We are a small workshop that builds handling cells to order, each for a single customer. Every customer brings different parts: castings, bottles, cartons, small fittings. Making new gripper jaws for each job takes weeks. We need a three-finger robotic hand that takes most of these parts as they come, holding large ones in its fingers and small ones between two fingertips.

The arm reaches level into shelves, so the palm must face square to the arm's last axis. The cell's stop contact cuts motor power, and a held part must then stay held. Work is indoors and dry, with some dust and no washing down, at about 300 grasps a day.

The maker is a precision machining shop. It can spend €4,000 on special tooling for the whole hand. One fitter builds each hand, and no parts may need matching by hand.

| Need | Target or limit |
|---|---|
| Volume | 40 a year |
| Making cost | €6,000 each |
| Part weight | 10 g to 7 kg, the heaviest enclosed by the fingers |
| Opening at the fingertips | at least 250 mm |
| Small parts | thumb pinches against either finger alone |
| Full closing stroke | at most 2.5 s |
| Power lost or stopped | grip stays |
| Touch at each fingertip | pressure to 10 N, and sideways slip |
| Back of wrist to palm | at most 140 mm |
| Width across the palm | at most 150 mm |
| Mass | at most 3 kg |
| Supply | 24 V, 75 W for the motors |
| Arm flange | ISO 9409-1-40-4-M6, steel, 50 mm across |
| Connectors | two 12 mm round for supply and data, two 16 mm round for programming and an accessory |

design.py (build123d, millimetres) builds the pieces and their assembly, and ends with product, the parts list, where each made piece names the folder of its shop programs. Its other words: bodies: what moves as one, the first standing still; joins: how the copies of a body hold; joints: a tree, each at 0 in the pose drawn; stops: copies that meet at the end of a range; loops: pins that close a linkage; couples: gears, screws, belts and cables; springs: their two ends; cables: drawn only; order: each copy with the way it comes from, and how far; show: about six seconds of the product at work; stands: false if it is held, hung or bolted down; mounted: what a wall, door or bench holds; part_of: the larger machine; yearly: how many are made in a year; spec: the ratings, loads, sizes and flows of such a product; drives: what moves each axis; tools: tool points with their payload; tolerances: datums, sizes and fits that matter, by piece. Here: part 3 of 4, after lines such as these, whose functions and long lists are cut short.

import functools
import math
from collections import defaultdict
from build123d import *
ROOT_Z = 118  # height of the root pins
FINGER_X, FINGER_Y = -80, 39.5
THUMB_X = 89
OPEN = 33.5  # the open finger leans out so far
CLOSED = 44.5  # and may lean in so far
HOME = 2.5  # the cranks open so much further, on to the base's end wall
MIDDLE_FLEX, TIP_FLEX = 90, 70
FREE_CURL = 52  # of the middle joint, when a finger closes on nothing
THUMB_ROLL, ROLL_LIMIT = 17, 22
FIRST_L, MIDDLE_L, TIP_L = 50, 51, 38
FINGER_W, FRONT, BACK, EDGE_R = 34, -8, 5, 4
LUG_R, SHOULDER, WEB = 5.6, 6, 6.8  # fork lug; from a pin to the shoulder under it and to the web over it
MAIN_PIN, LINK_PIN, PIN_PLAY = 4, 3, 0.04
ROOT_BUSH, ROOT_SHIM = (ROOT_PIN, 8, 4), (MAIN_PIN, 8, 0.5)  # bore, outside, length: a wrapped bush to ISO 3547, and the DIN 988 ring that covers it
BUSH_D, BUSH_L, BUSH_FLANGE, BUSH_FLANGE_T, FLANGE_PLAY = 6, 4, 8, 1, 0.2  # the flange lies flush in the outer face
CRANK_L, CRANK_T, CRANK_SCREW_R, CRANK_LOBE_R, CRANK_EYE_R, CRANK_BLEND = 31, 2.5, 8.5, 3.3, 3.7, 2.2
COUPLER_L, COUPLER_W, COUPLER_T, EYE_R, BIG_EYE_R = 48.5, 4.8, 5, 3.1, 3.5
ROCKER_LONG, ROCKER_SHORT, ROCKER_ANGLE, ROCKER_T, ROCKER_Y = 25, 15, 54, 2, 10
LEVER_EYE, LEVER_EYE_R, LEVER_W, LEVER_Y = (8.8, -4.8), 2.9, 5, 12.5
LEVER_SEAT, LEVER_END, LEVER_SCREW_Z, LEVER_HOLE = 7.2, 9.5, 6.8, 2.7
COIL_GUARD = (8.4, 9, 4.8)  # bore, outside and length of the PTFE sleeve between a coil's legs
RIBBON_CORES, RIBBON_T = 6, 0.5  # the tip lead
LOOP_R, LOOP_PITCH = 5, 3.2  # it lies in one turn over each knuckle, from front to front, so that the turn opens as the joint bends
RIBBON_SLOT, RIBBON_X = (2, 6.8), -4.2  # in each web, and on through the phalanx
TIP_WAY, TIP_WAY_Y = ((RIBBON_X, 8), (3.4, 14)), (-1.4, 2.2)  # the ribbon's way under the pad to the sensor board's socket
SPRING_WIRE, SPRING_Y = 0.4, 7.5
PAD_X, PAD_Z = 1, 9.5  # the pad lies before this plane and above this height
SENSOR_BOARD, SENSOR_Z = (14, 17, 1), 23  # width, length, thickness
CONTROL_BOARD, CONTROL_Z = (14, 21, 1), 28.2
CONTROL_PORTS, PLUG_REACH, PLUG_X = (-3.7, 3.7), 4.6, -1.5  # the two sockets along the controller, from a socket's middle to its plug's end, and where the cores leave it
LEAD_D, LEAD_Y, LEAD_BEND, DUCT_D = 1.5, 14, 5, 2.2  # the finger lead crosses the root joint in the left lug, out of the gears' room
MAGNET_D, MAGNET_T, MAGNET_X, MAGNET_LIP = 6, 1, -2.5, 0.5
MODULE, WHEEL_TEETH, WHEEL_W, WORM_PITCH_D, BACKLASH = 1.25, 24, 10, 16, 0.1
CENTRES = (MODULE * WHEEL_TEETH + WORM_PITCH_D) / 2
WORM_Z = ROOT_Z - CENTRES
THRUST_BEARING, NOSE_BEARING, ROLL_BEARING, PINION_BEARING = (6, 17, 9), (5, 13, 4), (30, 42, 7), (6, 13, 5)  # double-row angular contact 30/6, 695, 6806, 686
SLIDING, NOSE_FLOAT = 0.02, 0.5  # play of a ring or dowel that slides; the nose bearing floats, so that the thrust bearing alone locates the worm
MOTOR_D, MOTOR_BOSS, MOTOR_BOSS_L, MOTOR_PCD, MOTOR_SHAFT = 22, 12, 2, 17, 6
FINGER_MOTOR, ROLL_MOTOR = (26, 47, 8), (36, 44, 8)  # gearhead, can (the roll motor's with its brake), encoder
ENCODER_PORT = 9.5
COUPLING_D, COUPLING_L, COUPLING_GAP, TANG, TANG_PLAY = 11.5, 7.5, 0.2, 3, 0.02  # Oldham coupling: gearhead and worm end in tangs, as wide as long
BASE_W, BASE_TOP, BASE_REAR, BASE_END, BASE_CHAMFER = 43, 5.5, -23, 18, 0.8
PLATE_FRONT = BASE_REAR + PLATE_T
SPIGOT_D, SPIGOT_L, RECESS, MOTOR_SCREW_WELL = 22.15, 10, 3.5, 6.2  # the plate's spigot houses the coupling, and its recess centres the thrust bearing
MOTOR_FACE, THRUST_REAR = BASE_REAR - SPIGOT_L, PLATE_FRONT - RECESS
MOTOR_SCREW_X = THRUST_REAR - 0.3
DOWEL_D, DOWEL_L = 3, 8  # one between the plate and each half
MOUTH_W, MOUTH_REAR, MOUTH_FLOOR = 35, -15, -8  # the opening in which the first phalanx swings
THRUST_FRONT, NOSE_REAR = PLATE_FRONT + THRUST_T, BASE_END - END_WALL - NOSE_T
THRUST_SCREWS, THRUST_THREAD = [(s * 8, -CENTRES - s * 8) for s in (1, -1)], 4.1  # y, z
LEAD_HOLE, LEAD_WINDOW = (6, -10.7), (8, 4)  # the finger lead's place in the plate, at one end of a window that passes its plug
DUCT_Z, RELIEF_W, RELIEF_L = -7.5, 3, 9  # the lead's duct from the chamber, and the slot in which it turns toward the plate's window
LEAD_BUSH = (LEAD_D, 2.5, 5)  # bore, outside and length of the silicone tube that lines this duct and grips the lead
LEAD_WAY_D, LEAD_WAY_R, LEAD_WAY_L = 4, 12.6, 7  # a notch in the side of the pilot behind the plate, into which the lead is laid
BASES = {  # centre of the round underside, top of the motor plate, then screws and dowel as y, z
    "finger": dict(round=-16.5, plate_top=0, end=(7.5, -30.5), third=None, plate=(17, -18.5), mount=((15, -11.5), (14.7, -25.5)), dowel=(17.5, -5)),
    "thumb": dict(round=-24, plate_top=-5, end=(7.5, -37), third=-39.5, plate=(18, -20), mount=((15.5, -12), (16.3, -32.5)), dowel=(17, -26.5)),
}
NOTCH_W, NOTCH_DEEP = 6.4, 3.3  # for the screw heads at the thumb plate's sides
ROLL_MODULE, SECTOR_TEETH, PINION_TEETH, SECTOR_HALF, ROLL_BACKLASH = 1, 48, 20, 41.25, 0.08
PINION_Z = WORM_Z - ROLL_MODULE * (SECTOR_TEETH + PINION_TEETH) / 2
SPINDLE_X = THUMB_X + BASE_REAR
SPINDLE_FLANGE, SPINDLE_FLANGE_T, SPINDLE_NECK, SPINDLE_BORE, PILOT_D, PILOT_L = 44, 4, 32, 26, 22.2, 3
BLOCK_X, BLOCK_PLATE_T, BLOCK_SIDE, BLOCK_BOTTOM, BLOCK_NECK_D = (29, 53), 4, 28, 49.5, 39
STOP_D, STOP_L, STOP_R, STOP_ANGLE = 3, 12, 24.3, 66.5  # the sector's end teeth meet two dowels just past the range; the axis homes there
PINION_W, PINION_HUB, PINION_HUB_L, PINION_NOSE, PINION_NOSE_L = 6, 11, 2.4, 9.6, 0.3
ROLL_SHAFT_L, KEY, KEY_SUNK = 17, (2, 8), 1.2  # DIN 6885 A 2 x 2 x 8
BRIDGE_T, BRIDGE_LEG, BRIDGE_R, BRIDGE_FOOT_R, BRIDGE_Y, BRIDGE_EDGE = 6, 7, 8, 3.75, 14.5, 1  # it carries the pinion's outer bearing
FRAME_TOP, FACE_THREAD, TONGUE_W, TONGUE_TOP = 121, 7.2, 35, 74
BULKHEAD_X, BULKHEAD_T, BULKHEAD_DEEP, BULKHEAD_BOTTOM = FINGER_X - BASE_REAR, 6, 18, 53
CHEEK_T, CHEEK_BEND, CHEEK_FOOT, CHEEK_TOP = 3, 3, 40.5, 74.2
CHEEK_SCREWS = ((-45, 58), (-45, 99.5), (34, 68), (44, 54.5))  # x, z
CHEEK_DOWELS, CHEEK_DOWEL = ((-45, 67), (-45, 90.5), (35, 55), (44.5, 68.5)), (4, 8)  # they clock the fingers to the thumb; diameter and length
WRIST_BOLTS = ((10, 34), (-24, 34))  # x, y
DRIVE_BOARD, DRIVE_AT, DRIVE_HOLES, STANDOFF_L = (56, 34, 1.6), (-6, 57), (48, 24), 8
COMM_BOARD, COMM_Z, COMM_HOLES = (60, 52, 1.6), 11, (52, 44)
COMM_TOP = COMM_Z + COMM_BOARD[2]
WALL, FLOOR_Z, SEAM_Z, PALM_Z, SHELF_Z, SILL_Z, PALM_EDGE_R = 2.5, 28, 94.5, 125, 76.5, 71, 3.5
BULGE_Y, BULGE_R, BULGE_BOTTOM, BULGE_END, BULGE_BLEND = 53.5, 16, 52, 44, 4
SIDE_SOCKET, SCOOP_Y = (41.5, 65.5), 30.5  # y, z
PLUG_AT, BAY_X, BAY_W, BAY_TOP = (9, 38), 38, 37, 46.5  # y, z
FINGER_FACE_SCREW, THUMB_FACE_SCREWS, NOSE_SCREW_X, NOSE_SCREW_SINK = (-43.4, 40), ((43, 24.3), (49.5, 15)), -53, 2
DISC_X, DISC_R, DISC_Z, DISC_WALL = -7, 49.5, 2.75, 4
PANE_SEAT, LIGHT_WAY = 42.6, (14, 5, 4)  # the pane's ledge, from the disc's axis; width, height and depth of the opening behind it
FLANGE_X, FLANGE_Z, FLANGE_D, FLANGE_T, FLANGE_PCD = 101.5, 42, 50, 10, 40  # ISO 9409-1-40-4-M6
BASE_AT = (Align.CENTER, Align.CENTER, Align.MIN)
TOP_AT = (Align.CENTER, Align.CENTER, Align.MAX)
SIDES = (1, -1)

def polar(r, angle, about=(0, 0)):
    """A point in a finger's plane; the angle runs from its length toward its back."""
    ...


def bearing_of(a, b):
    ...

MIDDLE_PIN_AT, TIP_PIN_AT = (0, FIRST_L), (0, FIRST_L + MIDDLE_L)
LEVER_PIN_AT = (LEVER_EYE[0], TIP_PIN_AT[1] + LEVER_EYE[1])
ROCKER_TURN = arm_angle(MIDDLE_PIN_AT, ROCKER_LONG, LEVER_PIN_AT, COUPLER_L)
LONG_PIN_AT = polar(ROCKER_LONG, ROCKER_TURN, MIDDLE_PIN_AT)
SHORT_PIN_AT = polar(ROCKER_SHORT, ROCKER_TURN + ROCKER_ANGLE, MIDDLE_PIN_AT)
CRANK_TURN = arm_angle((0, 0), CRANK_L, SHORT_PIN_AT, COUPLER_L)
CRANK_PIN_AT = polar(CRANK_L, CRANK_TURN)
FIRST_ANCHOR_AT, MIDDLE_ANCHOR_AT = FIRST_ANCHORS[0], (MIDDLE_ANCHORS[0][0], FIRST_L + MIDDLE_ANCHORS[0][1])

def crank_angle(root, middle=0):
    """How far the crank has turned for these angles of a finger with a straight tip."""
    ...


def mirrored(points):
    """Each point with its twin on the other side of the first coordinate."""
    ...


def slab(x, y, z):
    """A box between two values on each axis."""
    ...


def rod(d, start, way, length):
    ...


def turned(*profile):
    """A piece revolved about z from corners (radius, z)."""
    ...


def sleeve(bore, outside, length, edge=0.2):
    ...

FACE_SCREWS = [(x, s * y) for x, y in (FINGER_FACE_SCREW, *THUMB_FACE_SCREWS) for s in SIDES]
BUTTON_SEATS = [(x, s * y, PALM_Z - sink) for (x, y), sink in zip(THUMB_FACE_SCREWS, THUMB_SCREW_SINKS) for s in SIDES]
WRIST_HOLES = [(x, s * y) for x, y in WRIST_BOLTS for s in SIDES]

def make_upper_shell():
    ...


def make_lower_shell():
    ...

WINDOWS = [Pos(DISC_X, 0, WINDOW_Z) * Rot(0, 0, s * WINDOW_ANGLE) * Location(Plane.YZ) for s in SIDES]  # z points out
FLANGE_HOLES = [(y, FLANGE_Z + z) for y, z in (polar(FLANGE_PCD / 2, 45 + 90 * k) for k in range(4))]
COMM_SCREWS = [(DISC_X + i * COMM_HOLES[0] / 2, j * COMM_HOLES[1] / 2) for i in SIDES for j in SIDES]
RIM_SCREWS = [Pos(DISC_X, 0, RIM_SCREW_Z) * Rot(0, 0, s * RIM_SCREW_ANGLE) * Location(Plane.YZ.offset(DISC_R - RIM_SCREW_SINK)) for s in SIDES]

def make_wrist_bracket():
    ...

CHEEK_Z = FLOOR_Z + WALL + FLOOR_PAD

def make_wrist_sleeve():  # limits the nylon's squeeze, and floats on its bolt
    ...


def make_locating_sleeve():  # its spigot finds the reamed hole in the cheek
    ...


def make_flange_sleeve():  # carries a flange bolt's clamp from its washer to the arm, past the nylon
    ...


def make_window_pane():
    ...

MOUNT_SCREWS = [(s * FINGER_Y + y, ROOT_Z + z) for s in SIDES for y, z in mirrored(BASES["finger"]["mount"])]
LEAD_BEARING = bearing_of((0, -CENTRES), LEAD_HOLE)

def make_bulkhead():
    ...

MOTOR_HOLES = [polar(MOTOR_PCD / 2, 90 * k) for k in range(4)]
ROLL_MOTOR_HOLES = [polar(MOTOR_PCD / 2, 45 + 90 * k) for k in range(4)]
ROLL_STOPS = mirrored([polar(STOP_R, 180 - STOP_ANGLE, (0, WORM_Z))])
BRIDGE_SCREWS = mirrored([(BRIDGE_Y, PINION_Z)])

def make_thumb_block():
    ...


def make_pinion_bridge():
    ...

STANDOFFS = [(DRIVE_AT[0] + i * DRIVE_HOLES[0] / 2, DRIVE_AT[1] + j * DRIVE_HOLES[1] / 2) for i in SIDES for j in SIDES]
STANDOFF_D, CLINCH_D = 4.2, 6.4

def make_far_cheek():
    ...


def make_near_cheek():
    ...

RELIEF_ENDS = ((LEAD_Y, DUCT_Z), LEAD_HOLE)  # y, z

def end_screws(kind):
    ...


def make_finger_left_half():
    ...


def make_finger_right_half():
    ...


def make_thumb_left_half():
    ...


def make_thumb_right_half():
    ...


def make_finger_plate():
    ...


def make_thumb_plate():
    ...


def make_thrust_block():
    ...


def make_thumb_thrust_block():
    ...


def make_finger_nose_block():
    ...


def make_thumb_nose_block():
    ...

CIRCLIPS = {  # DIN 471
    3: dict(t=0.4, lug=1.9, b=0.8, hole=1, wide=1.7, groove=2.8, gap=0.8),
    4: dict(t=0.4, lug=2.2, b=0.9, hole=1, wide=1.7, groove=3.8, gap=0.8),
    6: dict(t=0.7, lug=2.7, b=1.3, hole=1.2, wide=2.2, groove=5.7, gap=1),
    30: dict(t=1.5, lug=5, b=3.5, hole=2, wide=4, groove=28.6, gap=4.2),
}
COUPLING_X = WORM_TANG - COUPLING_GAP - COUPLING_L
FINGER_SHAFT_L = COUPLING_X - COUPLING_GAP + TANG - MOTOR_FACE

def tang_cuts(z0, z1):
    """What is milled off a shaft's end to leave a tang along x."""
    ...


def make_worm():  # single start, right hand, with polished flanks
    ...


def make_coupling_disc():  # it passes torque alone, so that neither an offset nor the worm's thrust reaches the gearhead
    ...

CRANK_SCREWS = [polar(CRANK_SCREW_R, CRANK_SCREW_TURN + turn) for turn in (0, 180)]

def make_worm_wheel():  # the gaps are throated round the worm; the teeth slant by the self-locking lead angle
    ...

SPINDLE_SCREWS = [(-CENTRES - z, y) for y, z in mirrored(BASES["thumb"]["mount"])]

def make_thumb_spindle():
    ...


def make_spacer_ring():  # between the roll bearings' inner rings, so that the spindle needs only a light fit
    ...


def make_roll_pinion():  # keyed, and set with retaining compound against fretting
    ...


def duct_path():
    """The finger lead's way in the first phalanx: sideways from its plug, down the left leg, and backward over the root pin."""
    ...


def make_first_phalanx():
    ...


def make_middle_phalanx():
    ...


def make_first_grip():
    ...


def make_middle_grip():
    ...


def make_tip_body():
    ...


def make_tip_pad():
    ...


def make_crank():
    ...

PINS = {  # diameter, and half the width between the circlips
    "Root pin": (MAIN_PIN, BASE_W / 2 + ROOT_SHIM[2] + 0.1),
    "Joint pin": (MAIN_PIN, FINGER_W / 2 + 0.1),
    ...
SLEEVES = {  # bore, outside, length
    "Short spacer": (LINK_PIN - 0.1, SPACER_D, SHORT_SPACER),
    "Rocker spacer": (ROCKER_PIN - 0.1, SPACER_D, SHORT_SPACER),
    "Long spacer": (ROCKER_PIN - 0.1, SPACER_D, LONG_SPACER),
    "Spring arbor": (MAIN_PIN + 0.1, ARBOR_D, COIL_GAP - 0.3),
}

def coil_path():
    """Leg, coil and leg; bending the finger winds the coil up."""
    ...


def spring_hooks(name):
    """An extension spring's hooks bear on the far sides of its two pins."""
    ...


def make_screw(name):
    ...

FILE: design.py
def make_circlip(d):
    c = CIRCLIPS[d]
    inner, hole_x = c["groove"] / 2, (c["gap"] + c["wide"]) / 2
    with BuildPart() as ring:
        with BuildSketch():
            with Locations((0, 0.2 * c["b"])):
                Circle(inner + 0.8 * c["b"])
            with Locations(*mirrored([(hole_x, -0.6 * inner)])):
                Rectangle(c["wide"], inner + c["lug"], align=TOP_AT[1:])
            Circle(inner + c["lug"], mode=Mode.INTERSECT)
            Circle(inner, mode=Mode.SUBTRACT)
            Rectangle(c["gap"], inner + 2 * c["lug"], align=TOP_AT[1:], mode=Mode.SUBTRACT)
            with Locations(*mirrored([(hole_x, -math.sqrt((inner + c["lug"] - c["hole"]) ** 2 - hole_x**2))])):
                Circle(c["hole"] / 2, mode=Mode.SUBTRACT)
        extrude(amount=c["t"])
    return ring.part


RACES = {THRUST_BEARING: 9.4, NOSE_BEARING: 7.6, ROLL_BEARING: 34.2, PINION_BEARING: 8.2}  # the inner rings' outsides


def make_inner_ring(bearing):
    return sleeve(bearing[0], RACES[bearing], bearing[2], edge=0.05)


def make_outer_ring(bearing):
    return sleeve(RACES[bearing] + 0.1, *bearing[1:], edge=0.3)


def make_bush():
    bore, seat, flange = MAIN_PIN / 2, BUSH_D / 2, BUSH_FLANGE / 2
    return turned((bore + 0.2, 0), (flange, 0), (flange, BUSH_FLANGE_T), (seat, BUSH_FLANGE_T), (seat, BUSH_L - 0.2), (seat - 0.2, BUSH_L), (bore + 0.2, BUSH_L), (bore, BUSH_L - 0.2), (bore, 0.2))


def make_dowel(d, length):
    return turned((0, 0), (0.4 * d, 0), (d / 2, 0.1 * d), (d / 2, length - 0.1 * d), (0.4 * d, length), (0, length))


def make_gearmotor(sizes):
    """Planetary head, can and encoder; the face lies on z = 0."""
    head, can, encoder = sizes
    r, end = MOTOR_D / 2, -head - can
    with BuildPart() as motor:
        add(turned((0, MOTOR_BOSS_L), (MOTOR_BOSS / 2, MOTOR_BOSS_L), (MOTOR_BOSS / 2, 0), (r - 0.3, 0), (r, -0.3), (r, -head), (r - 0.4, -head - 0.3), (r - 0.05, -head - 0.6), (r - 0.05, end), (8, end),
                   (8, end - encoder), (0, end - encoder)))
        add([rod(2.5, (x, y, 0), (0, 0, -1), 5.5) for x, y in MOTOR_HOLES], mode=Mode.SUBTRACT)
        add(rod(MOTOR_SHAFT + 0.1, (0, 0, MOTOR_BOSS_L), (0, 0, -1), 6), mode=Mode.SUBTRACT)
        # keyed six-way socket, on the side of a finger motor's encoder
        add(slab((0, ENCODER_PORT), (-5, 5), (end - encoder + 1.5, end - 1.5)) if sizes == FINGER_MOTOR else slab((-2.5, 2.5), (-6, 6), (end - encoder - 2, end - encoder)))
    return motor.part


def motor_shaft(length):
    r = (MOTOR_SHAFT - SLIDING / 2) / 2
    return turned((0, -4), (r, -4), (r, length - 0.3), (r - 0.3, length), (0, length))


def make_finger_motor_shaft():
    with BuildPart() as shaft:
        add(motor_shaft(FINGER_SHAFT_L))
        add(tang_cuts(FINGER_SHAFT_L - TANG, FINGER_SHAFT_L), mode=Mode.SUBTRACT)
    return shaft.part


KEY_Z = MOTOR_BOSS_L + 0.6 + KEY[1] / 2  # along the roll motor's shaft
KEY_SEAT = Plane((MOTOR_SHAFT / 2 - KEY_SUNK, 0, KEY_Z), (0, 0, 1), (1, 0, 0))


def make_pinion_key():
    with BuildPart() as key:
        with BuildSketch():
            SlotOverall(KEY[1], KEY[0])
        extrude(amount=KEY[0])
        chamfer(key.faces().sort_by(Axis.Z)[0].edges() + key.faces().sort_by(Axis.Z)[-1].edges(), 0.2)
    return key.part


def make_roll_motor_shaft():
    with BuildPart() as shaft:
        add(motor_shaft(ROLL_SHAFT_L))
        with BuildSketch(KEY_SEAT):
            SlotOverall(KEY[1], KEY[0])
        extrude(amount=KEY[0], mode=Mode.SUBTRACT)
    return shaft.part


GX = {16: dict(flange=18.5, front=9, rear=8, inside=13.2, pins=7.6, nut=20, nut_t=3), 12: dict(flange=15, front=8.5, rear=7, inside=9.6, pins=5.4, nut=14, nut_t=2.5)}
GX_FLANGE_T, GX_PLUG_L = 1.5, 34


def make_socket_shell(d):
    """A GX panel socket; the panel's face lies on z = 0."""
    g, r = GX[d], d / 2
    return turned((g["inside"] / 2, -g["rear"]), (r, -g["rear"]), (r, 0), (g["flange"] / 2, 0), (g["flange"] / 2, GX_FLANGE_T), (r, GX_FLANGE_T), (r, g["front"] - 0.3), (r - 0.3, g["front"]), (g["inside"] / 2, g["front"]))


def make_socket_insert(d, ways=4):
    g = GX[d]
    with BuildPart() as insert:
        with Locations((0, 0, -g["rear"])):
            Cylinder(g["inside"] / 2, g["rear"] + (2 if d == 16 else 0), align=BASE_AT)
            with PolarLocations(g["pins"] / 2, ways, 45):
                Cylinder(0.6, 3, align=TOP_AT)  # solder cups
        if d == 16:
            with PolarLocations(g["pins"] / 2, 4, 45):
                Cylinder(0.75, g["front"] - 1.5, align=BASE_AT)
    return insert.part


def make_socket_nut(d):
    """The side sockets' are round, and turned from the front by their slots."""
    g = GX[d]
    with BuildPart() as nut:
        with BuildSketch():
            if d == 16:
                Circle(g["nut"] / 2)
                with PolarLocations(g["nut"] / 2, 2):
                    Rectangle(2, 2, mode=Mode.SUBTRACT)
            else:
                RegularPolygon(g["nut"] / 2, 6, major_radius=False)
            Circle(d / 2, mode=Mode.SUBTRACT)
        extrude(amount=g["nut_t"])
    return nut.part


def make_cable_plug():
    """A GX12 plug on its socket: screwed ring, body and cable clamp."""
    front = GX[12]["front"]
    with BuildPart() as plug:
        add(turned((2.5, 0.1), (4.65, 0.1), (4.65, front), (6, front), (6, 3), (7.5, 3), (7.5, 11.6), (6.2, 11.8), (6.5, 12.2), (6.5, GX_PLUG_L - 11), (4.5, GX_PLUG_L - 8), (4.5, GX_PLUG_L), (2.5, GX_PLUG_L)))
        with BuildSketch(Plane.XY.offset(3)):
            with PolarLocations(7.5, 24):
                Rectangle(0.7, 0.8)
        extrude(amount=7, mode=Mode.SUBTRACT)
        with Locations((0, 0, GX_PLUG_L - 3.5)):
            Box(5, 13, 5)
        add([rod(3, (-2.5, s * 4.9, GX_PLUG_L - 3.5), (-1, 0, 0), 1.4) for s in SIDES])
        add(rod(5, (0, 0, 0), (0, 0, 1), GX_PLUG_L), mode=Mode.SUBTRACT)
    return plug.part


CABLE_D, WRAP_D, WRAP_T, WRAP_PITCH, WRAP_GAP = 5, 10.5, 1, 11.5, 0.6
WRAP_WAYS = {
    1: ((90, 6, 13), (98, 4, 7.5), (109, 0, 5.6), (121, -6, 6), (141, -17, 12), (159, -34, 17.5), (176, -54, 14), (188, -66, 8), (196, -78, 6)),
    -1: ((89, -7, 14), (96, -11, 8.5), (107, -17, 5.8), (120, -24, 5.5), (139, -29, 5.5), (163, -33, 5.5), (185, -41, 5.5), (200, -57, 5.5), (208, -76, 5.5)),
}


def wrap_path(side):
    return Edge.make_spline(WRAP_WAYS[side])


def make_wrap(side):
    """Spiral wrap, wound turn by turn along its cable."""
    way = wrap_path(side)
    count = round(12 * (way.length / WRAP_PITCH - 1))

    def rail(r, ahead):
        points = []
        for k in range(count + 1):
            along, turn = (k * WRAP_PITCH / 12 + ahead) / (count * WRAP_PITCH / 12 + WRAP_PITCH), math.radians(30 * k)
            aside = (way % along).cross(Vector(0, 0, 1)).normalized()
            points.append(way @ along + (aside * math.cos(turn) + (way % along).cross(aside) * math.sin(turn)) * r)
        return Edge.make_spline(points, parameters=list(range(count + 1)))

    outer, inner, width = WRAP_D / 2, WRAP_D / 2 - WRAP_T, WRAP_PITCH - WRAP_GAP
    rails = [rail(*corner) for corner in ((outer, 0), (outer, width), (inner, width), (inner, 0))]
    ends = [Face.make_surface_from_curves(*(Edge.make_line(rails[a] @ end, rails[b] @ end) for a, b in ((0, 1), (3, 2)))) for end in (0, 1)]
    return Solid(Shell([*(Face.make_surface_from_curves(a, b) for a, b in zip(rails, rails[1:] + rails[:1])), *ends])).fix()


def make_cable_tie():
    with BuildPart() as tie:
        add(sleeve(WRAP_D - 2 * WRAP_T, WRAP_D, 3.6))
        add(slab((WRAP_D / 2 - 0.6, WRAP_D / 2 + 3.5), (-2.6, 2.6), (-1, 4.6)))
    return tie.part


def make_clinch_nut():
    return turned((2.5, -0.9), (CLINCH_D / 2, -0.9), (CLINCH_D / 2, 0), (4.35, 0), (4.35, 2), (2.5, 2))


# ================================================================ where each copy sits, and in which order it goes in
PLACES, BODIES = defaultdict(list), {"palm": []}
JOINS, JOINTS, LOOPS, COUPLES, STOPS, SPRINGS, DRIVES, TOOLS, CABLES = [], [], [], [], [], [], [], [], []
X, Y, Z = Vector(1, 0, 0), Vector(0, 1, 0), Vector(0, 0, 1)


def put(piece, body, *places):
    """Notes copies of a piece on a body, and gives their names."""
    names = [f"{piece}-{len(PLACES[piece]) + k + 1}" for k in range(len(places))]
    PLACES[piece] += places
    BODIES.setdefault(body, []).extend(names)
    return names


def pointing(at, way):
    """A place whose z points that way."""
    return Location(Plane(at, z_dir=way))


def spot(frame, *at):
    return [round(v, 3) for v in (frame * Pos(*at)).position]


def heading(frame, way):
    return [round(v, 5) for v in (frame * Pos(Vector(way).normalized())).position - frame.position]


def step(copies, frame=None, way=None, travel=20):
    return {"put": copies, "from": heading(frame, way), "travel": travel} if frame is not None else {"put": copies}


def group(name, steps, frame, way, travel):
    return [{"group": name, "steps": steps}, step(["@" + name], frame, way, travel)]


def hinge(name, on, moves, frame, at, axis, **more):
    JOINTS.append({"name": name, "type": "hinge", "on": on, "moves": moves, "at": spot(frame, *at), "axis": heading(frame, axis), **more})


def lead(d, finish, *points):
    """A cable through points (body, frame, place, direction)."""
    CABLES.append({"d": d, "finish": finish, "through": [[body, spot(frame, *at), heading(frame, way)] for body, frame, at, way in points]})


WORLD, ALONG_X = Location(), Rot(0, 90, 0)


def in_palm(*points):
    return [("palm", WORLD, at, way) for at, way in points]

def finger_module(label, kind, base, frame, to_board):
    """One finger on its base with motor and worm; gives the steps that build it."""
    first, middle, tip, crank, worm, rocker, lower, upper = (f"{label} {part}" for part in ("first phalanx", "middle phalanx", "tip", "crank", "worm", "rocker", "lower coupler", "upper coupler"))
    finger = frame * Rot(0, OPEN, 0)
    at_middle, at_tip = (finger * Pos(0, 0, z) for _, z in (MIDDLE_PIN_AT, TIP_PIN_AT))
    flat = lambda at, y, turn=0: finger * Pos(at[0], y, at[1]) * Rot(0, turn, 0) * Rot(90, 0, 0)  # reaches from y toward -y
    pair = lambda at, inner, thick, turn=0: (flat(at, inner + thick, turn), flat(at, -inner, turn))
    sides = lambda copies, travel=8: [step([c], finger, s * Y, travel) for c, s in zip(copies, SIDES)]

    def pinned(name, body, at, turn=0):
        """Gives the pin, the step that pushes it in, and those of its circlips."""
        d, half = PINS[name]
        (copy,) = put(name, body, flat(at, 0))
        clips = put(f"Circlip {d}", body, *pair(at, half + 0.05, CIRCLIPS[d]["t"], turn))
        JOINS.extend([clip, copy, "snap"] for clip in clips)
        return copy, [step([copy], finger, Y, 2 * half + 8), *sides(clips, 4)]

    def spaced(spacer, name, body, at, turn):
        """A coupler's pin, and the two spacers that snap on to it and centre the coupler."""
        copy, pinning = pinned(name, body, at, turn)
        spacers = put(spacer, body, *pair(at, COUPLER_T / 2 + 0.05, SLEEVES[spacer][2]))
        JOINS.extend([c, copy, "snap"] for c in spacers)
        return [*pinning, step(spacers, finger, X, 25)]

    def bushed(copy, body, at):
        bushes = put("Bush", body, *(finger * pointing((at[0], s * FINGER_W / 2, at[1]), -s * Y) for s in SIDES))
        JOINS.extend([bush, *copy, "press"] for bush in bushes)
        return bushes

    def sprung(name, anchor_body, moving_body):
        start, end = spring_hooks(name)
        turn = bearing_of(start, end)
        copies = put(name, anchor_body, *(finger * Pos(start[0], s * SPRING_Y, start[1]) * Rot(0, turn, 0) for s in SIDES))
        SPRINGS.extend({"copy": c, "from": [anchor_body, spot(finger, start[0], s * SPRING_Y, start[1])], "to": [moving_body, spot(finger, end[0], s * SPRING_Y, end[1])]} for c, s in zip(copies, SIDES))
        return step(copies, finger, X, 30)

    def coiled(at, lower_body, upper_body):
        place, (low, _, high) = flat(at, 0), coil_path()
        (coil,), arbor = put("Joint spring", lower_body, place), put("Spring arbor", lower_body, flat(at, SLEEVES["Spring arbor"][2] / 2))
        SPRINGS.append({"copy": coil, "from": [lower_body, spot(place, low @ 0)], "to": [upper_body, spot(place, high @ 1)]})
        guard = {"put": put("Coil guard", lower_body, flat(at, COIL_GUARD[2] / 2)), "in_place": "threaded"}  # over one leg
        return group(f"{coil} on its arbor", [step([coil]), guard, step(arbor, finger, Y, 12)], place, low % 0, 20), (place, high % 1)

    # The base: motor plate, motor, coupling, worm and its two bearing blocks.
    sizes, title = BASES[kind], kind.capitalize()
    wheel_phase = (90 - OPEN - CRANK_TURN) % (360 / WHEEL_TEETH)  # of the tooth nearest the worm
    on_axis = lambda x, turn=0: frame * Pos(x, 0, -CENTRES) * ALONG_X * Rot(0, 0, turn)
    worm_turn = 180 - WHEEL_TEETH * wheel_phase
    plate, grommet = put(f"{title} plate", base, frame), put("Lead grommet", base, frame)
    dowels = put("Base dowel", base, *(frame * pointing((PLATE_FRONT - DOWEL_L / 2, y, z), X) for y, z in mirrored([sizes["dowel"]])))
    motor, shaft = put("Finger motor", base, on_axis(MOTOR_FACE, -90 * (kind == "thumb"))), put("Finger motor shaft", worm, on_axis(MOTOR_FACE, worm_turn + 90))
    motor_screws = put("Motor screw", base, *(frame * pointing((MOTOR_SCREW_X, y, z - CENTRES), X) for y, z in MOTOR_HOLES))
    disc = put("Coupling disc", worm, on_axis(COUPLING_X, worm_turn))
    thrust, nose = put("Thumb thrust block" if kind == "thumb" else "Thrust block", base, frame), put(f"{title} nose block", base, frame)
    thrust_rings = put("Thrust bearing outer ring", base, on_axis(THRUST_REAR)) + put("Thrust bearing inner ring", worm, on_axis(THRUST_REAR))
    nose_rings = put("Nose bearing outer ring", base, on_axis(NOSE_REAR)) + put("Nose bearing inner ring", worm, on_axis(NOSE_REAR))
    thrust_screws = put("Thrust block screw", base, *(frame * pointing((THRUST_FRONT, y, z), X) for y, z in THRUST_SCREWS))
    screw, clip = put("Worm", worm, on_axis(0, worm_turn)), put("Circlip 6", worm, on_axis(THRUST_REAR - CIRCLIPS[6]["t"] - 0.05))
    halves = put(f"{title} left half", base, frame) + put(f"{title} right half", base, frame)
    root_bushes = put("Root bush", base, *pair((0, 0), MOUTH_W / 2, ROOT_BUSH[2]))
    lead_bush = put("Lead bush", base, frame * pointing((PLATE_FRONT + RELIEF_L, LEAD_Y, DUCT_Z), X))
    JOINS.extend([bush, half, "press"] for bush, half in zip(root_bushes + lead_bush, halves * 2))
    seat = BASE_REAR + (NOTCH_DEEP if kind == "thumb" else 0)
    plate_screws = put(f"{title} plate screw", base, *(frame * pointing((seat, y, z), -X) for y, z in mirrored([sizes["plate"]])))
    end = put("End screw", base, *(frame * pointing((BASE_END, y, z), X) for y, z in end_screws(kind)))
    JOINS.extend([*([c, plate[0], "press"] for c in dowels), [thrust_rings[0], thrust[0], "press"], [thrust_rings[1], screw[0], "press"], [nose_rings[1], screw[0], "press"], [clip[0], screw[0], "snap"]])
    worm_steps = [step(screw), *group(f"{label} thrust block", [step(thrust), step(thrust_rings, frame, -X, 8)], frame, -X, 16), step(clip, frame, -X, 6), step(nose_rings, frame, X, 6)]
    steps = [step(plate), step(dowels, frame, X, 6), step(motor + shaft, frame, -X, 12), step(motor_screws, frame, X, 22), step(disc, frame, X, 15),
             *group(f"{label} worm in its bearings", worm_steps, frame, X, 12), step(thrust_screws, frame, X, 28), step(nose, frame, X, 15)]
    for half, bush, s in zip(halves, root_bushes, SIDES):
        steps += group(f"{half} with its bush", [step([half]), step([bush], frame, s * Y, 6), *[step(lead_bush, frame, -X, 20)] * (s > 0)], frame, X, 45)
    steps += [step(plate_screws, frame, -X, 14), step(end, frame, X, 10)]

    # The three phalanges.
    first_copy, controller = put("First phalanx", first, finger), put("Finger controller", first, finger * Location(Plane((CONTROL_BOARD[2], 0, CONTROL_Z), (0, -1, 0), -X)))
    middle_copy, tip_copy, pad = put("Middle phalanx", middle, at_middle), put("Tip body", tip, at_tip), put("Tip pad", tip, at_tip)
    middle_bushes, tip_bushes = bushed(middle_copy, middle, MIDDLE_PIN_AT), bushed(tip_copy, tip, TIP_PIN_AT)
    grips = put("First grip", first, finger) + put("Middle grip", middle, at_middle)
    JOINS.extend([[grips[0], first_copy[0], "glue"], [grips[1], middle_copy[0], "glue"]])  # with cyanoacrylate, which silicone would not take
    sensor = put("Sensor board", tip, at_tip * Location(Plane((PAD_X + SENSOR_BOARD[2], 0, SENSOR_Z), (0, -1, 0), -X)))
    magnet = put("Magnet", tip, at_tip * pointing((MAGNET_X, 0, SENSOR_Z), -X))
    inserts = put("Insert", tip, *(at_tip * pointing((BACK, s * LEVER_Y, LEVER_SCREW_Z), X) for s in SIDES))
    left, right = pair(TIP_PIN_AT, LEVER_Y - LEVER_W / 2, LEVER_W)
    levers = put("Left tip lever", tip, left) + put("Right tip lever", tip, right)
    lever_screws = put("Lever screw", tip, *(at_tip * pointing((LEVER_SEAT, s * LEVER_Y, LEVER_SCREW_Z), X) for s in SIDES))
    rockers = put("Rocker", rocker, *pair(MIDDLE_PIN_AT, ROCKER_Y, ROCKER_T, ROCKER_TURN - 90))
    middle_coil, middle_way = coiled(MIDDLE_PIN_AT, first, middle)
    tip_coil, tip_way = coiled(TIP_PIN_AT, middle, tip)
    middle_pin, middle_pinning = pinned("Joint pin", first, MIDDLE_PIN_AT, 150)
    tip_pin, tip_pinning = pinned("Joint pin", middle, TIP_PIN_AT, 210)
    JOINS.append([controller[0], first_copy[0], "glue"])  # a dab of hot melt at the mouth of its slot, which peels off
    JOINS.extend([[middle_pin, first_copy[0], "press"], [tip_pin, middle_copy[0], "press"], [pad[0], tip_copy[0], "snap"], [magnet[0], pad[0], "snap"]])
    JOINS.extend([insert, tip_copy[0], "press"] for insert in inserts)  # knurled and set hot
    tip_steps = [step(tip_copy), *sides(tip_bushes), step(inserts, finger, X, 6), step(levers, finger, X, 12), step(lever_screws, finger, X, 8), step(sensor, finger, -X, 8),
                 *group(f"{label} pad", [step(pad), step(magnet, finger, X, 8)], finger, -X, 12)]
    upper_copy = put("Coupler", upper, flat(LONG_PIN_AT, COUPLER_T / 2, bearing_of(LONG_PIN_AT, LEVER_PIN_AT)))
    lower_copy = put("Coupler", lower, flat(SHORT_PIN_AT, COUPLER_T / 2, bearing_of(SHORT_PIN_AT, CRANK_PIN_AT)))
    long_pinning, short_pinning = spaced("Long spacer", "Rocker pin", rocker, LONG_PIN_AT, -30), spaced("Rocker spacer", "Rocker pin", rocker, SHORT_PIN_AT, 230)
    # The stepped pins stand in one rocker, take their couplers, and the other rocker closes them in; so joined, the rockers sit in their saddles.
    rocker_steps = [step(rockers[1:]), long_pinning[0], short_pinning[0], step(upper_copy + lower_copy, finger, Y, 20), step(rockers[:1], finger, Y, 8), *long_pinning[1:], *short_pinning[1:]]
    chain = [step(first_copy), step(grips[:1], finger, -X, 8), step(controller, finger, -Z, 45), *middle_coil, *group(f"{label} rockers", rocker_steps, finger, X, 30),
             *group(f"{label} middle", [step(middle_copy), step(grips[1:], finger, -X, 8), *sides(middle_bushes)], *middle_way, 25), *middle_pinning,
             *tip_coil, *group(f"{label} fingertip", tip_steps, *tip_way, 25), *tip_pinning]

    # The two four-bar loops.
    wheel, cranks = put("Worm wheel", crank, flat((0, 0), 0, CRANK_TURN)), put("Crank", crank, *pair((0, 0), WHEEL_W / 2, CRANK_T, CRANK_TURN))
    crank_screws = [put("Crank screw", crank, *(flat((0, 0), 0, CRANK_TURN) * pointing((x, y, -s * (WHEEL_W / 2 + CRANK_T)), -s * Z) for x, y in CRANK_SCREWS)) for s in SIDES]
    chain += [*spaced("Short spacer", "Lever pin", tip, LEVER_PIN_AT, 200),
              *group(f"{label} wheel", [step(wheel), *sides(cranks), *(step(c, finger, s * Y) for c, s in zip(crank_screws, SIDES))], finger, -Z, 40),
              *spaced("Short spacer", "Crank pin", crank, CRANK_PIN_AT, 120)]
    for body, copy, at, turn in ((first, first_copy, FIRST_ANCHOR_AT, 250), (middle, middle_copy, MIDDLE_ANCHOR_AT, 180)):
        anchor, pinning = pinned("Spring pin", body, at, turn)
        JOINS.append([anchor, copy[0], "press"])  # a light push fit, as printed; the circlips hold the pin
        chain += pinning
    chain += [sprung("First spring", first, rocker), sprung("Middle spring", middle, tip)]
    root_pin, root_pinning = pinned("Root pin", first, (0, 0), 160)
    JOINS.append([root_pin, first_copy[0], "press"])
    shims = put("Root shim", first, *pair((0, 0), BASE_W / 2 + 0.05, ROOT_SHIM[2]))
    steps += [*group(f"{label} linkage", chain, frame, Z, 50), root_pinning[0], *sides(shims, 4), *root_pinning[1:], step(grommet, frame, -X, 8)]

    # Positive angles close the finger. The motor turns the crank; the straight finger follows it until a part or the base's ledges stop the first phalanx, and then it curls.
    xz = lambda at: (at[0], 0, at[1])
    held = lambda *joints: {f"{label} {joint}": 0 for joint in joints}  # by the springs, or by the part in the grasp
    hinge(f"{label} root", base, first, finger, (0, 0, 0), -Y, range=[-HOME, OPEN + CLOSED], after=held("middle", "tip"), holds_by=middle_copy + first_copy)  # the sprung heels tie it to the crank
    hinge(f"{label} middle", first, middle, finger, xz(MIDDLE_PIN_AT), -Y, range=[0, MIDDLE_FLEX], after=held("root", "tip"))
    hinge(f"{label} tip", middle, tip, finger, xz(TIP_PIN_AT), -Y, range=[0, TIP_FLEX], after=held("root", "middle"))
    hinge(crank, base, crank, finger, (0, 0, 0), -Y, range=[-HOME, round(crank_angle(OPEN + CLOSED, FREE_CURL), 1)])
    hinge(rocker, first, rocker, finger, xz(MIDDLE_PIN_AT), -Y)
    hinge(lower, crank, lower, finger, xz(CRANK_PIN_AT), -Y)
    hinge(upper, rocker, upper, finger, xz(LONG_PIN_AT), -Y)
    hinge(worm, base, worm, frame, (0, 0, -CENTRES), X)
    LOOPS.extend({"between": bodies, "at": spot(finger, *xz(at)), "axis": heading(finger, Y)} for bodies, at in (([lower, rocker], SHORT_PIN_AT), ([upper, tip], LEVER_PIN_AT)))
    COUPLES.append({"follows": worm, "drive": crank, "ratio": -WHEEL_TEETH, "between": screw + wheel})
    STOPS.extend({"joint": f"{label} {joint}", "at": at, "between": copies} for joint, flex, copies in (("middle", MIDDLE_FLEX, middle_copy + first_copy), ("tip", TIP_FLEX, tip_copy + middle_copy)) for at in (0, flex))
    STOPS.extend([{"joint": f"{label} root", "at": OPEN + CLOSED, "between": first_copy + halves[:1]}, *({"joint": joint, "at": -HOME, "between": cranks[:1] + halves[:1]} for joint in (crank, f"{label} root"))])
    # The thumb meets both fingers at their best, so the cranks, pins and bearings of all three are sized for 14 N m.
    # The worm locks only while friction stays above about 0.075, so each finger motor still needs a brake, which isn't modelled yet; drawing the crank pin frees a grasp without power.
    DRIVES.append({"joint": crank, "by": motor + shaft, "rated": 4.5, "peak": 6, "speed": 50})
    TOOLS.append({"on": middle_copy[0], "at": spot(at_middle, FRONT, 0, MIDDLE_L / 2), "payload_kg": 3.5 if kind == "thumb" else 1.75})

    # Both leads are threaded with bare contacts through the controller's empty pocket and plugged on before its mouth; they are drawn back as the controller slides in.
    # A bead of silicone at each phalanx's slot and duct takes their pull.
    def loop(at, lower_body, upper_body, y):
        quarters = [(k, polar(LOOP_R, 90 * k - 90), polar(1, 90 * k)) for k in range(5)]
        return [(upper_body if k > 2 else lower_body, at, (x, y + LOOP_PITCH * (2 - k) / 4, z), (u, -LOOP_PITCH / (2 * math.pi * LOOP_R), w)) for k, (x, z), (u, w) in quarters]

    slant, aside = Vector(TIP_WAY[1][0] - TIP_WAY[0][0], 0, TIP_WAY[1][1] - TIP_WAY[0][1]), sum(TIP_WAY_Y) / 2
    for core in range(RIBBON_CORES):
        y = RIBBON_T * (core - (RIBBON_CORES - 1) / 2)
        enters, leaves = y + LOOP_PITCH / 2, y - LOOP_PITCH / 2
        lead(RIBBON_T, "#2b2520 plastic", (first, finger, (PLUG_X, y, CONTROL_Z + CONTROL_PORTS[1] + PLUG_REACH), Z), (first, at_middle, (RIBBON_X - 0.2, y + 0.5, -10), Z), *loop(at_middle, first, middle, y),
             (middle, at_middle, (RIBBON_X, leaves, WEB + 1), Z), (middle, at_tip, (RIBBON_X, enters, -WEB - 1), Z), *loop(at_tip, middle, tip, y),
             (tip, at_tip, Vector(TIP_WAY[0][0], y + aside, TIP_WAY[0][1]) + slant * 0.15, slant), (tip, at_tip, Vector(TIP_WAY[0][0], y + aside, TIP_WAY[0][1]) + slant * 0.8, slant), (tip, at_tip, (TIP_WAY[1][0], y, SENSOR_Z - PLUG_REACH), Z))
    # 29 mm of the finger lead are free between the two ducts: a loop in the chamber, which closes on to the lug's groove with the finger, and never bends under R5.
    runs = duct_path().order_edges()
    duct = [(first, finger, run @ end, run % end) for run, end in [(runs[0], 0), *((run, 1) for run in runs)]]
    (y0, z0), (y1, z1) = RELIEF_ENDS
    in_base = [((11.5, LEAD_Y, -3), -Z), ((5.5, LEAD_Y, -9), -X), ((PLATE_FRONT + RELIEF_L + LEAD_BUSH[2], y0, z0), -X), ((PLATE_FRONT + RELIEF_L, y0, z0), -X),
               ((PLATE_FRONT + RELIEF_L / 2, (y0 + y1) / 2, (z0 + z1) / 2), (-0.4, y1 - y0, z1 - z0)), ((PLATE_FRONT, y1, z1), -X), ((BASE_REAR, y1, z1), -X)]
    beside = polar(MOTOR_D / 2 + 1, LEAD_BEARING, (0, -CENTRES))  # the thumb's lead lies between motor and spindle
    behind = [(base, frame, (BASE_REAR - x, *beside), -X) for x in (LEAD_WAY_L, 43)] if kind == "thumb" else [(base, frame, (BASE_REAR - LEAD_WAY_L, *LEAD_HOLE), -X)]
    lead(LEAD_D, "black plastic", *duct, *((base, frame, at, way) for at, way in in_base), *behind, *to_board)
    return steps


# The frame with the thumb's bearings and its roll drive.
ROLLED = Pos(0, 0, WORM_Z) * Rot(THUMB_ROLL, 0, 0)
on_roll_axis = lambda x: ROLLED * Pos(x, 0, 0) * ALONG_X
ROLL_FACE = BLOCK_X[1] - BLOCK_PLATE_T
PINION_TURN = 180 / PINION_TEETH - THUMB_ROLL * SECTOR_TEETH / PINION_TEETH
on_pinion_axis = lambda x, turn: Pos(x, 0, PINION_Z) * ALONG_X * Rot(0, 0, turn)
block, bulkhead = put("Thumb block", "palm", WORLD), put("Bulkhead", "palm", WORLD)
roll_seats = (BLOCK_X[1] - ROLL_BEARING[2], BLOCK_X[0])
roll_outer, roll_inner = put("Roll bearing outer ring", "palm", *map(on_roll_axis, roll_seats)), put("Roll bearing inner ring", "thumb base", *map(on_roll_axis, roll_seats))
roll_motor, roll_shaft = put("Roll motor", "palm", on_pinion_axis(ROLL_FACE, 45)), put("Roll motor shaft", "roll pinion", on_pinion_axis(ROLL_FACE, PINION_TURN))
BRIDGE_X = BLOCK_X[1] + BRIDGE_LEG
key = put("Pinion key", "roll pinion", on_pinion_axis(ROLL_FACE, PINION_TURN) * Location(KEY_SEAT))
pinion = put("Roll pinion", "roll pinion", on_pinion_axis(BRIDGE_X - PINION_W - PINION_NOSE_L - 0.1, PINION_TURN))
bridge = put("Pinion bridge", "palm", on_pinion_axis(BLOCK_X[1], 90))
pinion_rings = put("Pinion bearing outer ring", "palm", on_pinion_axis(BRIDGE_X, 0)) + put("Pinion bearing inner ring", "roll pinion", on_pinion_axis(BRIDGE_X, 0))
dowels = put("Stop dowel", "palm", *(pointing((BLOCK_X[1] - STOP_L / 2, y, z), X) for y, z in ROLL_STOPS))
spacer_ring = put("Spacer ring", "thumb base", on_roll_axis(BLOCK_X[0] + ROLL_BEARING[2]))
block_steps = [step(block), step(dowels, WORLD, X, 10), step(spacer_ring, WORLD, X, 25), *(step([o, i], WORLD, s * X, 10) for o, i, s in zip(roll_outer, roll_inner, SIDES)),
               *group("roll motor with its key", [step(roll_motor + roll_shaft), step(key, on_pinion_axis(0, PINION_TURN), X, 4)], WORLD, -X, 45),
               step(put("Roll motor screw", "palm", *(pointing((BLOCK_X[1], y, PINION_Z + z), X) for y, z in ROLL_MOTOR_HOLES)), WORLD, X, 10),
               step(pinion, WORLD, X, 18), *group("bridge with its bearing", [step(bridge), step(pinion_rings, WORLD, -X, 14)], WORLD, X, 15),  # the shaft centres the bridge before it is screwed down
               step(put("Bridge screw", "palm", *(pointing((BRIDGE_X + BRIDGE_T, y, z), X) for y, z in BRIDGE_SCREWS)), WORLD, X, 22)]
frame_steps, front_steps, board_steps = [step(bulkhead)], [], []
for s, name in zip(SIDES, ("Far cheek", "Near cheek")):
    cheek, outer = put(name, "palm", WORLD), s * (TONGUE_W / 2 + CHEEK_T)
    nuts = put("Clinch nut", "palm", *(Pos(x, s * y, CHEEK_Z + CHEEK_T) for x, y in WRIST_BOLTS))
    posts = put("Standoff", "palm", *(pointing((x, s * TONGUE_W / 2, z), s * Y) for x, z in STANDOFFS))
    JOINS.extend([c, cheek[0], "press"] for c in nuts + posts)
    screws = lambda front: step(put("Cheek screw", "palm", *(pointing((x, outer, z), s * Y) for x, z in CHEEK_SCREWS if (x > 0) == front)), WORLD, s * Y, 12)
    rear_dowels, front_dowels = (put("Cheek dowel", "palm", *(pointing((x, outer, z), -s * Y) for x, z in CHEEK_DOWELS if (x > 0) == front)) for front in (False, True))
    JOINS.extend([c, *holder, "press"] for pins, holder in ((rear_dowels, bulkhead), (front_dowels, block)) for c in pins)
    frame_steps += [step(rear_dowels, WORLD, s * Y, 10), *group(f"{name} with its nuts", [step(cheek), step(nuts, WORLD, Z, 5), step(posts, WORLD, -s * Y, 10)], WORLD, s * Y, 20), screws(False)]
    front_steps += [step(front_dowels, WORLD, s * Y, 10), screws(True)]
    deck = TONGUE_W / 2 + STANDOFF_L
    board_steps += [step(put("Drive board", "palm", Location(Plane((DRIVE_AT[0], s * deck, DRIVE_AT[1]), -s * X, s * Y))), WORLD, s * Y, 30),
                    step(put("Board screw", "palm", *(pointing((x, s * (deck + DRIVE_BOARD[2]), z), s * Y) for x, z in STANDOFFS)), WORLD, s * Y, 8)]

# The three finger modules; their leads end on the drive boards' upper edges.
EDGE_Y, EDGE_Z = TONGUE_W / 2 + STANDOFF_L + DRIVE_BOARD[2] + 2, DRIVE_AT[1] + DRIVE_BOARD[1] / 2
FINGER_PORT, BUS_PORT, BRAKE_PORT = 14, 0, 14  # along a drive board, from its middle; the brake's is on its back
for s, label in ((-1, "near finger"), (1, "far finger")):
    frame = Pos(FINGER_X, s * FINGER_Y, ROOT_Z) * Rot(0, 0, 180)
    over_motor = [((-41, -40, 108.5), (1, 0.8, 0)), ((-31, -29, 104), (0.6, 0.6, -0.8))] if s < 0 else [((-38, 29, 104), (1, -0.6, -0.6))]
    steps = finger_module(label, "finger", "palm", frame, in_palm(*over_motor, ((-22, s * 26.5, 88), (0.3, 0, -1)), ((DRIVE_AT[0] - FINGER_PORT, s * EDGE_Y, EDGE_Z), -Z)))
    frame_steps += [*group(label, steps, WORLD, -X, 110), step(put("Mount screw", "palm", *(pointing((BULKHEAD_X + BULKHEAD_T, y, z), X) for y, z in MOUNT_SCREWS if y * s > 0)), WORLD, X, 105)]
THUMB = ROLLED * Pos(THUMB_X, 0, CENTRES)
steps = finger_module("thumb", "thumb", "thumb base", THUMB, in_palm(((11, -12, 108), (-0.3, -1, -0.3)), ((8, -25.5, 92), (0, -0.3, -1)), ((DRIVE_AT[0] + FINGER_PORT, -EDGE_Y, EDGE_Z), -Z)))
spindle = put("Thumb spindle", "thumb base", on_roll_axis(SPINDLE_X))
steps += [step(spindle, WORLD, -X, 100), step(put("Mount screw", "thumb base", *(on_roll_axis(SPINDLE_X) * pointing((x, y, -SPINDLE_FLANGE_T), -Z) for x, y in SPINDLE_SCREWS)), WORLD, -X, 18)]
spindle_clip = put("Circlip 30", "thumb base", on_roll_axis(BLOCK_X[0] - CIRCLIPS[30]["t"] - 0.05) * Rot(0, 0, -90))
block_steps += [*group("thumb", steps, WORLD, X, 110), step(spindle_clip, WORLD, -X, 60)]
frame_steps += [*group("thumb in its block", block_steps, WORLD, X, 110), *front_steps, *board_steps]
JOINS.extend([*([c, block[0], "press"] for c in roll_outer + dowels), *([c, spindle[0], "press"] for c in roll_inner), [spindle_clip[0], spindle[0], "snap"], [pinion_rings[0], bridge[0], "press"], [*pinion, *roll_shaft, "glue"]])
JOINTS.insert(0, {"name": "thumb roll", "type": "hinge", "on": "palm", "moves": "thumb base", "at": [SPINDLE_X, 0, WORM_Z], "axis": [1, 0, 0], "range": [-ROLL_LIMIT - THUMB_ROLL, ROLL_LIMIT - THUMB_ROLL]})
hinge("roll pinion", "palm", "roll pinion", WORLD, (ROLL_FACE, 0, PINION_Z), X)
COUPLES.append({"follows": "roll pinion", "drive": "thumb roll", "ratio": -SECTOR_TEETH / PINION_TEETH, "between": pinion + spindle})
# 2 N m at 24 rpm, 2.7 at the driver's limit, through 2.4:1 at 95%. The brake holds 10 N m on this axis, and is set whenever the thumb isn't rolling.
DRIVES.append({"joint": "thumb roll", "by": roll_motor + roll_shaft, "rated": 4.5, "peak": 6, "speed": 60, "brake": True})

# The shells, their sockets and the wrist.
lower_shell, bracket = put("Lower shell", "palm", WORLD), put("Wrist bracket", "palm", WORLD)
ORDER = [step(lower_shell)]
# The supply's socket has four pins and the data socket three, so that their plugs can't be swapped.
SUPPLY_AT, DATA_AT = (Pos(BAY_X, y, z) * Location(Plane.YZ) for y, z in mirrored([PLUG_AT]))
SOCKETS = [*(("Side", "Side", 16, Pos(BULGE_END, y, z) * Location(Plane.YZ)) for y, z in mirrored([SIDE_SOCKET])), ("Cable", "Cable", 12, SUPPLY_AT), ("Data", "Cable", 12, DATA_AT)]
for name, nut, d, place in SOCKETS:
    socket = put(f"{name} socket", "palm", place) + put(f"{name} socket insert", "palm", place)
    JOINS.append([*socket, "press"])
    nut_way = [[-10, 0, 0], [0, -place.position.Y / 2, 0], [0, 0, SEAM_Z - FLOOR_Z]]
    ORDER += [step(socket, WORLD, X, 14), {"put": put(f"{nut} socket nut", "palm", place * Pos(0, 0, -WALL - GX[d]["nut_t"])), "path": nut_way}]
# The communication board's six leads are plugged in from above, through the floor's opening, while the shell is still empty.
ORDER += [step(put("Communication board", "palm", Pos(DISC_X, 0, COMM_Z)), WORLD, -Z, 25), step(put("Tapping screw", "palm", *(pointing((x, y, COMM_Z), -Z) for x, y in COMM_SCREWS)), WORLD, -Z, 12)]
ORDER += group("frame with the fingers", frame_steps, WORLD, Z, 110)
ORDER += [step(put("Cable plug", "palm", SUPPLY_AT) + put("Data plug", "palm", DATA_AT), WORLD, X, 14)]

panes = put("Window pane", "palm", *(window * Pos(0, 0, PANE_SEAT) for window in WINDOWS))
JOINS.extend([pane, bracket[0], "glue"] for pane in panes)
BOLT_X = FLANGE_X - FLANGE_T - 1.6
washers = put("Flange washer", "palm", *(pointing((BOLT_X, y, z), X) for y, z in FLANGE_HOLES))
bolts = put("Flange bolt", "palm", *(pointing((BOLT_X, y, z), -X) for y, z in FLANGE_HOLES))
sleeves = [c for s, name in zip(SIDES, ("Locating sleeve", "Wrist sleeve")) for c in put(name, "palm", *(Pos(x, s * y, DISC_Z) for x, y in WRIST_BOLTS))]
flange_sleeves = put("Flange sleeve", "palm", *(pointing((FLANGE_X, y, z), -X) for y, z in FLANGE_HOLES))  # a flat ram presses them in until it meets the flange's face
JOINS.extend([c, bracket[0], "press"] for c in sleeves + flange_sleeves)
wrist_steps = [step(bracket), *(step([pane], window, Z, 10) for pane, window in zip(panes, WINDOWS)), step(sleeves, WORLD, -Z, 32), step(flange_sleeves, WORLD, X, 12)]
for washer, bolt, (y, z) in zip(washers, bolts, FLANGE_HOLES):  # the lower ones come up through the cable slot
    way = Z if z > FLANGE_Z else -Z
    wrist_steps += [step([washer], WORLD, way, 25), {"put": [bolt], "path": [[-20.2, 0, 0], [0, -y / 2, 0], list(25 * way)]}]
# On an arm the bare bracket is bolted on first, where a key has room, and the hand is then set on its four sleeves.
ORDER += [*group("wrist", wrist_steps, WORLD, -Z, 70), *(step(put("Tapping screw", "palm", place), place, Z, 12) for place in RIM_SCREWS),
          step(put("Wrist bolt", "palm", *(pointing((x, y, DISC_Z), -Z) for x, y in WRIST_HOLES)), WORLD, -Z, 40),
          step(put("Upper shell", "palm", WORLD), WORLD, Z, 35),
          step(put("Face screw", "palm", *(Pos(x, y, PALM_Z) for x, y in FACE_SCREWS if x < 0)) + put("Button screw", "palm", *map(Pos, BUTTON_SEATS))
               + put("Nose screw", "palm", Pos(NOSE_SCREW_X, 0, PALM_Z - NOSE_SCREW_SINK)), WORLD, Z, 14)]

# Rails: 24 V, 4 A comes in by the far cable and passes a fuse on the communication board, which a diode blows if the supply is reversed.
#   Motor 24 V, 3.1 A at most: goes out and back through the cell's stop contact in the same cable, then by the two bus leads to the drive boards.
#     Each drive board reads this rail on an input. When it drops, the controller shuts bridges and brake, ends any homing, and waits for a new enable.
#   Logic 24 V, 0.2 A: stays on through a stop, by the same bus leads. Logic 5 V, 0.5 A: from a converter on each of the three boards, and on by the finger leads.
# Motors and their encoders, one six-way lead each: far finger and thumb roll on the far drive board, near finger and thumb on the near one.
#   A finger's bridge stops at its motor's rated 0.8 A. The roll's takes 0.45 A, and its bridge stops at 0.6 A, as the far board's jumper is open.
#   The controller reads each bridge's shunt, and ends a grasp at the current that the fingertip's sensor has shown to give the force asked for.
#   Each axis homes once, at a quarter of its torque, on its metal stop; worms and brake then keep the stored count true without power.
# Roll brake, 0.1 A: a two-way lead to the far drive board, where a transistor lifts it from the motor rail; it closes at a stop, at a reset and on command.
# Hall sensors: tip lead to the finger's controller, which reports by the finger lead. RS-485: the near cable. Side sockets: programming and an accessory's bus.
BOARD_ENDS = [DRIVE_AT[0] + s * DRIVE_BOARD[0] / 2 for s in SIDES]
ENCODER_AT, ROLL_MOTOR_L = SPIGOT_L + sum(FINGER_MOTOR) - FINGER_MOTOR[2] / 2, sum(ROLL_MOTOR) + 2
COMM_PORTS = {"bus": (-7, 11), "cable": (11.5, 4.4), "side": (11, 12.4)}  # x, y of the sockets on the communication board
for s in SIDES:
    lead(2.5, "grey plastic", *in_palm(((BULKHEAD_X + ENCODER_AT, s * FINGER_Y, WORM_Z - ENCODER_PORT), -Z), ((29.8, s * EDGE_Y, 65), -Z), ((BOARD_ENDS[0], s * EDGE_Y, DRIVE_AT[1]), -X)))
    lead(2.5, "red plastic", *in_palm(((DRIVE_AT[0] + BUS_PORT, s * (EDGE_Y + 1), EDGE_Z - 4), Z), ((-12, s * 36.5, 79.5), (-0.7, 0.7 * s, 0)), ((-18, s * 43, 70), -Z), ((-28, s * 37, 46), (-0.7, -0.5 * s, -0.6)),
                                      ((-39, s * 22, 36), (0, -s, -0.2)), ((-28, s * COMM_PORTS["bus"][1], 34.5), X), ((-15, s * COMM_PORTS["bus"][1], 33), (1, 0, -0.1)), ((COMM_PORTS["bus"][0], s * COMM_PORTS["bus"][1], 24), -Z),
                                      ((COMM_PORTS["bus"][0], s * COMM_PORTS["bus"][1], COMM_TOP), -Z)))
    lead(2, "red plastic" if s > 0 else "blue plastic", *in_palm(((BAY_X - 8, s * PLUG_AT[0], PLUG_AT[1]), -X), ((17.5, s * 6, 43), (-1, -0.2 * s, 0)), ((10.5, s * 4.6, 36), -Z),  # four or three cores side by side, with slack to lift the plug
                                                                 ((COMM_PORTS["cable"][0], s * COMM_PORTS["cable"][1], 27), -Z), ((COMM_PORTS["cable"][0], s * COMM_PORTS["cable"][1], COMM_TOP), -Z)))
    lead(2, "blue plastic", *in_palm(((BULGE_END - 9, s * SIDE_SOCKET[0], SIDE_SOCKET[1]), -X), ((26, s * 36, 56), (0, -0.6 * s, -1)), ((27, s * 24, 38), (0, -s, -0.4)), ((21, s * 13.5, 32), (-0.4, -0.5 * s, -1)), ((COMM_PORTS["side"][0], s * COMM_PORTS["side"][1], COMM_TOP), -Z)))
lead(2.5, "grey plastic", ("thumb base", ROLLED, (SPINDLE_X - ENCODER_AT, -ENCODER_PORT, 0), -Y), *in_palm(((-29, -21, 84), (-0.8, -0.5, -0.7)), ((-42.5, -EDGE_Y, 67), (-0.1, 0, -1)), ((BOARD_ENDS[1], -EDGE_Y, DRIVE_AT[1]), X)))
lead(2.5, "grey plastic", *in_palm(((ROLL_FACE - ROLL_MOTOR_L, 0, PINION_Z), -X), ((-49, 0, 69), Z), ((-41, 0.5, 78), (1, 0.1, 0.2)), ((-28, 14, 79.5), Y), ((-35, 27, 77.5), (-1, 0.4, -0.5)), ((-42.5, EDGE_Y, 65), -Z), ((BOARD_ENDS[1], EDGE_Y, DRIVE_AT[1]), X)))
lead(1.2, "red plastic", *in_palm(((-26, 0, PINION_Z + MOTOR_D / 2), Z), ((-23.5, 8, 79), Y), ((-21, 18, 80), Y), ((DRIVE_AT[0] - BRAKE_PORT, TONGUE_W / 2 + STANDOFF_L - 1.5, EDGE_Z), -Z)))
for s, name in zip(SIDES, ("Far wrap", "Near wrap")):
    way = wrap_path(s)
    lead(CABLE_D, "black rubber", *in_palm(((BAY_X + GX_PLUG_L, s * PLUG_AT[0], PLUG_AT[1]), X), ((85.5, s * 5.5, 26), (0.22, -0.1 * s, -1)), (tuple(way @ 0), way % 0)))
    lead(WRAP_D - 2 * WRAP_T, "black rubber", *in_palm(*((tuple(way @ (k / 8)), way % (k / 8)) for k in range(9)), (tuple(way @ 1 + way % 1 * 10), way % 1)))
    tied = Location(Plane(way @ 1 + way % 1 * 2, Z - way % 1 * (way % 1).Z, way % 1))
    ORDER += [{"put": put(name, "palm", WORLD), "in_place": "wound"}, {"put": put("Cable tie", "palm", tied), "in_place": "tied"}]

# Metal threads are set with medium threadlocker. The cheek screws take 3 N m. The wrist bolts take 2.5: about 1.1 kN of each squeezes the nylon, and the rest stands on its sleeve.
# The flange bolts take 8 N m, from a long ball-ended bit. Their washers stand on the steel sleeves, and only nip the nylon round them.
# Worms, couplings and the roll gears are packed with synthetic worm-gear grease, NLGI 2, without solid lubricant, which would let the worms run back.
SCREWS = {
    "Motor screw": "ISO10642 M2.5x16", "Roll motor screw": "ISO10642 M2.5x8", "End screw": "ISO10642 M2.5x8", "Thrust block screw": "ISO4762 M2x10",
    "Finger plate screw": "ISO10642 M3x12", "Thumb plate screw": "ISO4762 M3x8", "Mount screw": "ISO4762 M3x16", "Bridge screw": "ISO4762 M3x20",
    "Crank screw": "ISO7045 M3x6", "Lever screw": "ISO7045 M2.5x6", "Board screw": "ISO7045 M3x6", "Tapping screw": "TAPPING 2.9x8",
    "Cheek screw": "ISO4762 M4x10", "Face screw": "ISO10642 M4x10", "Button screw": "ISO7380 M4x10", "Nose screw": "ISO10642 M3x8", "Wrist bolt": "ISO7380 M5x35", "Flange bolt": "ISO4762 M6x20",
}


def copies(name, piece=None):
    shape = make_screw(SCREWS[name]) if piece is None else piece
    return [place * shape for place in PLACES[name]]


if __name__ == "__main__":
    assembly = Compound(children=[
        *copies("Lower shell", make_lower_shell()),  # Lower shell
        *copies("Upper shell", make_upper_shell()),  # Upper shell
        *copies("Wrist bracket", make_wrist_bracket()),  # Wrist bracket
        *copies("Wrist sleeve", make_wrist_sleeve()),  # Wrist sleeve
        *copies("Locating sleeve", make_locating_sleeve()),  # Locating sleeve
        *copies("Flange sleeve", make_flange_sleeve()),  # Flange sleeve
        *copies("Window pane", make_window_pane()),  # Window pane
        *copies("Bulkhead", make_bulkhead()),  # Bulkhead
        *copies("Thumb block", make_thumb_block()),  # Thumb block
        *copies("Pinion bridge", make_pinion_bridge()),  # Pinion bridge
        *copies("Far cheek", make_far_cheek()),  # Far cheek
        *copies("Near cheek", make_near_cheek()),  # Near cheek
        *copies("Finger left half", make_finger_left_half()),  # Finger left half
        *copies("Finger right half", make_finger_right_half()),  # Finger right half
        *copies("Thumb left half", make_thumb_left_half()),  # Thumb left half
        *copies("Thumb right half", make_thumb_right_half()),  # Thumb right half
        *copies("Finger plate", make_finger_plate()),  # Finger plate
        *copies("Thumb plate", make_thumb_plate()),  # Thumb plate
        *copies("Thrust block", make_thrust_block()),  # Thrust block
        *copies("Thumb thrust block", make_thumb_thrust_block()),  # Thumb thrust block
        *copies("Finger nose block", make_finger_nose_block()),  # Finger nose block
        *copies("Thumb nose block", make_thumb_nose_block()),  # Thumb nose block
        *copies("Worm", make_worm()),  # Worm
        *copies("Coupling disc", make_coupling_disc()),  # Coupling disc
        *copies("Worm wheel", make_worm_wheel()),  # Worm wheel
        *copies("Thumb spindle", make_thumb_spindle()),  # Thumb spindle
        *copies("Spacer ring", make_spacer_ring()),  # Spacer ring
        *copies("Roll pinion", make_roll_pinion()),  # Roll pinion
        *copies("First phalanx", make_first_phalanx()),  # First phalanx
        *copies("Middle phalanx", make_middle_phalanx()),  # Middle phalanx
        *copies("Tip body", make_tip_body()),  # Tip body
        *copies("Tip pad", make_tip_pad()),  # Tip pad
        *copies("First grip", make_first_grip()),  # First grip
        *copies("Middle grip", make_middle_grip()),  # Middle grip
        *copies("Crank", make_crank()),  # Crank
